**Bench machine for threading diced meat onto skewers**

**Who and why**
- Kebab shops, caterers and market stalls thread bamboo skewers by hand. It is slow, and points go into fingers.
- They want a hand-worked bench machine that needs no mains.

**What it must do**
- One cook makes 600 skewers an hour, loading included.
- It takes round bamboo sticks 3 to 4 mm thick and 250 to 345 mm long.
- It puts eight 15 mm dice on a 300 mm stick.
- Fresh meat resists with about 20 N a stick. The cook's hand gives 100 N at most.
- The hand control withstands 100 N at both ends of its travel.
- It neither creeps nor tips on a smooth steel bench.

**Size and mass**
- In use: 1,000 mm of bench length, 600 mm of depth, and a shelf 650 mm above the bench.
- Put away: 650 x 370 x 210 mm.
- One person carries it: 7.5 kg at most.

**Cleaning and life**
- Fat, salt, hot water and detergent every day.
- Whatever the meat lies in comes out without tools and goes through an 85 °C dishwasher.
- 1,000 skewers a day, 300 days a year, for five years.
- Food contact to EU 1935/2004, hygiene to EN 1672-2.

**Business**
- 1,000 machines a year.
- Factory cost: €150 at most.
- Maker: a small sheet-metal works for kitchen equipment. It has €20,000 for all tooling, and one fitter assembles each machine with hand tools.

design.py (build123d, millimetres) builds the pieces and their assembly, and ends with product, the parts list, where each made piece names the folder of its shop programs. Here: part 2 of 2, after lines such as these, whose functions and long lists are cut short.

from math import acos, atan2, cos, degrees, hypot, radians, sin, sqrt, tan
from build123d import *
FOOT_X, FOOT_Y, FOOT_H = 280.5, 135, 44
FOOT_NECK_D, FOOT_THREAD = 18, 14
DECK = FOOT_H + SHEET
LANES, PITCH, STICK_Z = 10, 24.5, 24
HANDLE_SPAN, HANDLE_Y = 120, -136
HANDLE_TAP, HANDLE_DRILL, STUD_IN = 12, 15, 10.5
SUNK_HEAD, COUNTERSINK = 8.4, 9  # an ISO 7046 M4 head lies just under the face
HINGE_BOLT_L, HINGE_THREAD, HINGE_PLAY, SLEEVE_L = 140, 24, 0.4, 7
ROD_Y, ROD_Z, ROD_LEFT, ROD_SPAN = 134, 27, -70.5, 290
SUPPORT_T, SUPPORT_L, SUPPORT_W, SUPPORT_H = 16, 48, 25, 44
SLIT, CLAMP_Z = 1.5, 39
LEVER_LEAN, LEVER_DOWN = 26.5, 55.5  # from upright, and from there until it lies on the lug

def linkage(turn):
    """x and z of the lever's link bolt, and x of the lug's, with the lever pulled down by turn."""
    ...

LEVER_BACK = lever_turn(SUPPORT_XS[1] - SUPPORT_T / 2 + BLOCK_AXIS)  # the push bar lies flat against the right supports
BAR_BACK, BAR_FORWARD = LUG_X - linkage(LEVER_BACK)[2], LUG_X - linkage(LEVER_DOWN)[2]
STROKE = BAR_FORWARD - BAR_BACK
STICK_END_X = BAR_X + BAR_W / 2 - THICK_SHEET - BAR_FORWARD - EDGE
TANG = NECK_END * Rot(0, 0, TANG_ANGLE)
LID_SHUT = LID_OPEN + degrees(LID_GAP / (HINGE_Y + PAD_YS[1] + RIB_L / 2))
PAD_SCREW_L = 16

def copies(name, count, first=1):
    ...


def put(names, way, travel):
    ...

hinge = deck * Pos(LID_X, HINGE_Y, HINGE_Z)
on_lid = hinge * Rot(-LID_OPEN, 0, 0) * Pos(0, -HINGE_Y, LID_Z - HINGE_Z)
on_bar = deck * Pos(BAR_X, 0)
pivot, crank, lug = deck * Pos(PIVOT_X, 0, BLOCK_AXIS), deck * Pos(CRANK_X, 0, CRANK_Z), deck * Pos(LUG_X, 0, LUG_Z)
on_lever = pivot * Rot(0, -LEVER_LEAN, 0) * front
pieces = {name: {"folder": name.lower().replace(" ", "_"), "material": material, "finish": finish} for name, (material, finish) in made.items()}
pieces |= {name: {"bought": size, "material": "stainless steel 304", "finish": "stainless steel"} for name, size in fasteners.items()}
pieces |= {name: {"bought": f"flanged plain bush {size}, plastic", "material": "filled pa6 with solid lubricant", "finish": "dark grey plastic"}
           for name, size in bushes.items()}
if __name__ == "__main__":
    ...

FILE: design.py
    pieces |= {
        "Rod support": {"bought": "shaft support SK16", "material": "aluminium 6063-T6", "finish": "aluminium",
                        "threads": [{"male": False, "d": 4, "pitch": 0.7, "from": [0, -SLIT / 2, CLAMP_Z], "to": [0, -SUPPORT_W / 2, CLAMP_Z]}]},
        "Disc spring": {"bought": "disc spring DIN 2093 C, 20 x 10.2 x 0.5, 254 N", "material": "stainless spring steel 301", "finish": "stainless steel",
                        "grams": 1, "flexible": True},
        "Slider bush": {"bought": "plain bush 16 x 20 x 20, PTFE", "material": "PTFE", "finish": "white plastic", "grams": 5},
        "Lug bush": {"bought": "plain bush 12 x 14 x 12, plastic", "material": "acetal (POM)", "finish": "grey plastic"},
        "Rod plug": {"bought": "ribbed tube end plug for tube dia. 16 x 1", "material": "polyethylene", "finish": "grey plastic", "grams": 1,
                     "flexible": True},
        "Suction foot": {"bought": "suction foot 46 x 44, soft PVC, M6 insert", "material": "PVC", "finish": "#b9c6dc plastic", "grams": 20,
                         "threads": [{"male": False, "d": 6, "pitch": 1, "from": [0, 0, FOOT_H], "to": [0, 0, FOOT_H - FOOT_THREAD]}]},
        "Stick": {"bought": "bamboo stick 3.5 x 300", "material": "bamboo", "finish": "bamboo", "grams": 2, "prop": True},
        "Meat": {"bought": "row of diced meat", "material": "soft raw meat", "finish": "#c02830 plastic", "grams": 27, "prop": True},
    }

    pieces["Lid handle"]["threads"] = [{"male": False, "d": 6, "pitch": 1, "from": [x, 0, 0], "to": [x, 0, HANDLE_TAP]} for x in (-HANDLE_SPAN / 2, HANDLE_SPAN / 2)]
    pieces["Hinge bolt"]["threads"] = [{"male": True, "d": 6, "pitch": 1, "from": [0, 0, HINGE_THREAD - HINGE_BOLT_L], "to": [0, 0, -HINGE_BOLT_L]}]
    pieces["Pad screw"]["threads"] = [{"male": True, "d": 4, "pitch": 0.7, "from": [0, 0, -SUNK_HEAD / 2], "to": [0, 0, -PAD_SCREW_L]}]

    UP, DOWN, LEFT, RIGHT, FRONT, REAR = (0, 0, 1), (0, 0, -1), (-1, 0, 0), (1, 0, 0), (0, -1, 0), (0, 1, 0)
    OUTSIDE, INSIDE = [tuple(Plane(on_lid).z_dir * s) for s in (1, -1)]
    stroke = [LEVER_BACK + (LEVER_DOWN - LEVER_BACK) * i / 16 for i in range(1, 17)]

    product = {
        "name": "Meat skewering machine",
        "yearly": 1000,
        "pieces": pieces,
        "bodies": {
            "frame": ["Base-1"],
            "lever": ["Lever-1", "Grip-1", "Pivot pin-1", *copies("Lever bush", 2), *copies("Disc spring", 2)],
            "links": [*copies("Link", 2), *copies("Link sleeve", 2), *copies("Spacer", 4), *copies("Link washer", 4), *copies("Link bolt", 2),
                      *copies("Link nut", 2)],
            "push bar": ["Push bar-1", "Lug-1", "Lug bush-1", *copies("Slider", 2), *copies("Slider bush", 4), *copies("Slider screw", 4),
                         *copies("Slider nut", 4), *copies("Lug screw", 2), *copies("Lug nut", 2)],
            "lid": ["Lid-1", "Lid handle-1", "Hinge leaf-1", "Hinge tube-1", "Hinge bolt-1", "Hinge sleeve-1", "Hinge nut-1", "Hinge dome nut-1",
                    *copies("Press pad", 2), *copies("Pad screw", 12), *copies("Pad nut", 12),
                    *copies("Handle stud", 2), *copies("Handle nut", 2), *copies("Leaf screw", 4), *copies("Leaf nut", 4)],
            "sticks": copies("Stick", LANES),
        },
        "joins": [
            ["Deck stiffener-1", "Base-1", "weld"],  # two rows of spot welds
            ["Tray-1", "Base-1", "rests"], ["Pivot pin-1", "Lever-1", "press"], ["Grip-1", "Lever-1", "press"], ["Lug bush-1", "Lug-1", "press"],
            *[[f"Lever bush-{i}", "Lever-1", "press"] for i in (1, 2)],
            *[[f"Pivot bush-{i}", f"Pivot block-{i}", "press"] for i in (1, 2)],
            *[[f"Slider bush-{i + 1}", f"Slider-{i // 2 + 1}", "press"] for i in range(4)],
            *[[f"Rod plug-{i + 1}", f"Guide rod-{i % 2 + 1}", "press"] for i in range(4)],
            *[[f"Rod support-{i + 1}", f"Guide rod-{i % 2 + 1}", "clamp"] for i in range(4)],
            *[[name, "Hinge leaf-1", "press"] for name in copies("Leaf nut", 4)],
            *[[name, "Tray-1", "rests"] for name in copies("Meat", LANES)],
        ],
        "joints": [
            {"name": "lever", "type": "hinge", "on": "frame", "moves": "lever", "at": pivot.position, "axis": FRONT, "range": [LEVER_BACK, LEVER_DOWN],
             "holds_by": ["Disc spring-1", "Friction washer-1"]},
            {"name": "links", "type": "hinge", "on": "lever", "moves": "links", "at": crank.position, "axis": FRONT},
            {"name": "push", "type": "slide", "on": "frame", "moves": "push bar", "at": (on_bar * Pos(0, -ROD_Y, ROD_Z)).position, "axis": LEFT,
             "range": [BAR_BACK, BAR_FORWARD]},
            # At 0 the open lid leans on its stop; at the other end it is shut, and the cook's free hand holds it down
            {"name": "lid", "type": "hinge", "on": "frame", "moves": "lid", "at": hinge.position, "axis": RIGHT, "range": [0, LID_SHUT], "holds_by": "hand"},
            {"name": "sticks", "type": "slide", "on": "frame", "moves": "sticks", "at": [STICK_END_X, 0, DECK + STICK_Z], "axis": RIGHT, "range": [0, STROKE],
             "after": {"lever": LEVER_BACK}, "comes_out": True},
        ],
        "loops": [{"between": ["links", "push bar"], "at": lug.position, "axis": FRONT}],
        "stops": [
            *[{"joint": "lever", "at": LEVER_BACK, "between": ["Push bar-1", name]} for name in copies("Rod support", 2, 3)],
            {"joint": "lever", "at": LEVER_DOWN, "between": ["Lever-1", "Lug-1"]},
            {"joint": "lid", "at": 0, "between": ["Hinge leaf-1", "Hinge stand-1"]},
            {"joint": "lid", "at": LID_SHUT, "between": ["Press pad-1", "Tray-1"]},
        ],
        "order": [
            {"put": ["Base-1"]}, put("Deck stiffener-1", DOWN, 20),
            put(copies("Suction foot", 6), DOWN, 20), put(copies("Foot screw", 6) + copies("Tray peg", 2), UP, 20), put(copies("Peg nut", 2), DOWN, 20),
            {"group": "stand", "steps": [{"put": ["Hinge stand-1"]}, put("Hinge bush-1", LEFT, 10), put("Hinge bush-2", RIGHT, 10)]},
            put("@stand", UP, 20), put(copies("Tray rail", 2), UP, 20), put(copies("Rail screw", 4) + copies("Stand screw", 2), UP, 40),
            put(copies("Stand washer", 2), DOWN, 20), put(copies("Deck nut", 4) + copies("Stand nut", 2), DOWN, 20),
            {"group": "lug", "steps": [{"put": ["Lug-1"]}, put("Lug bush-1", FRONT, 20)]},
            *[{"group": f"slider {i}", "steps": [{"put": [f"Slider-{i}"]}, put(f"Slider bush-{2 * i - 1}", LEFT, 25), put(f"Slider bush-{2 * i}", RIGHT, 25)]}
              for i in (1, 2)],
            {"group": "carriage", "steps": [
                {"put": ["Push bar-1"]}, put("@slider 1", UP, 35), put("@slider 2", UP, 35), put(copies("Slider screw", 4), LEFT, 55), put(copies("Slider nut", 4), RIGHT, 10),
                put("@lug", RIGHT, 10), put(copies("Lug screw", 2), RIGHT, 35), put(copies("Lug nut", 2), LEFT, 12),
                put(copies("Guide rod", 2), LEFT, 180), put(copies("Rod plug", 2), LEFT, 15), put(copies("Rod plug", 2, 3), RIGHT, 15),
                put(copies("Rod support", 2), LEFT, 20), put(copies("Rod support", 2, 3), RIGHT, 20), put(copies("Clamp screw", 4), REAR, 30),
            ]},
            put("@carriage", UP, 60), put(copies("Support screw", 8), UP, 60), put(copies("Deck nut", 8, 7), DOWN, 30),
            {"group": "front block", "steps": [{"put": ["Pivot block-1"]}, put("Pivot bush-1", REAR, 20)]},
            {"group": "rear block", "steps": [{"put": ["Pivot block-2"]}, put("Pivot bush-2", FRONT, 20)]},
            {"group": "lever", "steps": [
                {"put": ["Lever-1"]}, put("Lever bush-1", FRONT, 15), put("Lever bush-2", REAR, 15), put("Pivot pin-1", FRONT, 30),
                put("Grip-1", Plane(on_lever * TANG).y_dir, 110), put("Disc spring-1", FRONT, 25), put("Disc spring-2", REAR, 25),
                put("Friction washer-1", FRONT, 20), put("Friction washer-2", REAR, 20), put("@front block", FRONT, 20), put("@rear block", REAR, 20),
            ]},
            put("@lever", UP, 40), put(copies("Block screw", 4), UP, 30), put(copies("Deck nut", 4, 15), DOWN, 30),
            put(copies("Link sleeve", 2), FRONT, 20), put(copies("Link washer", 2), FRONT, 20), put(copies("Spacer", 2), FRONT, 20),
            put("Link-1", FRONT, 20), put(copies("Link bolt", 2), FRONT, 65),
            put(copies("Link washer", 2, 3), REAR, 35), put(copies("Spacer", 2, 3), REAR, 35), put("Link-2", REAR, 25), put(copies("Link nut", 2), REAR, 15),
            {"group": "leaf", "steps": [{"put": ["Hinge leaf-1"]}, put(copies("Leaf nut", 4), INSIDE, 25)]},
            put("Hinge tube-1", LEFT, 125), put("@leaf", REAR, 30), put("Hinge bolt-1", LEFT, 145),
            put("Hinge sleeve-1", RIGHT, 18), put("Hinge nut-1", RIGHT, 12), put("Hinge dome nut-1", RIGHT, 8),

            put("Skewer rest-1", UP, 45), put(copies("Rest screw", 2), UP, 45), put(copies("Deck nut", 2, 5), DOWN, 20),
            {"group": "lid", "steps": [
                {"put": ["Lid handle-1"]}, put(copies("Handle stud", 2), INSIDE, 15), put("Lid-1", INSIDE, 15), put(copies("Handle nut", 2), INSIDE, 15),
                put(copies("Press pad", 2), INSIDE, 25), put(copies("Pad screw", 12), INSIDE, 25), put(copies("Pad nut", 12), OUTSIDE, 15),
            ]},
            put("@lid", OUTSIDE, 40), put(copies("Leaf screw", 4), OUTSIDE, 20),
            put("Tray-1", UP, 40), put(copies("Meat", LANES), UP, 25),
            put(copies("Stick", LANES), LEFT, 310),  # in use they are laid in with the lever back, and the stroke threads them
        ],

        "show": [
            {"move": {"lever": LEVER_BACK, "sticks": STROKE}, "seconds": 1}, {"move": {"lid": LID_SHUT}, "seconds": 1},
            *[{"move": {"lever": turn, "sticks": linkage(turn)[2] - linkage(LEVER_DOWN)[2]}, "seconds": 0.125, "steady": True} for turn in stroke],
            {"move": {"lever": 0}, "seconds": 1}, {"move": {"lid": 0}, "seconds": 1},
        ],
        "carries": [{"on": ["Tray-1"], "newtons": 100}],  # the hand that holds the lid down
        "spec": {
            "grams": 5450,
            "work": [{"drive": "lever", "by": "arm", "out": "push", "travel": 200, "newtons": 200}],
            "loads": [{"joint": "lever", "newtons": 100}],
        },
    }
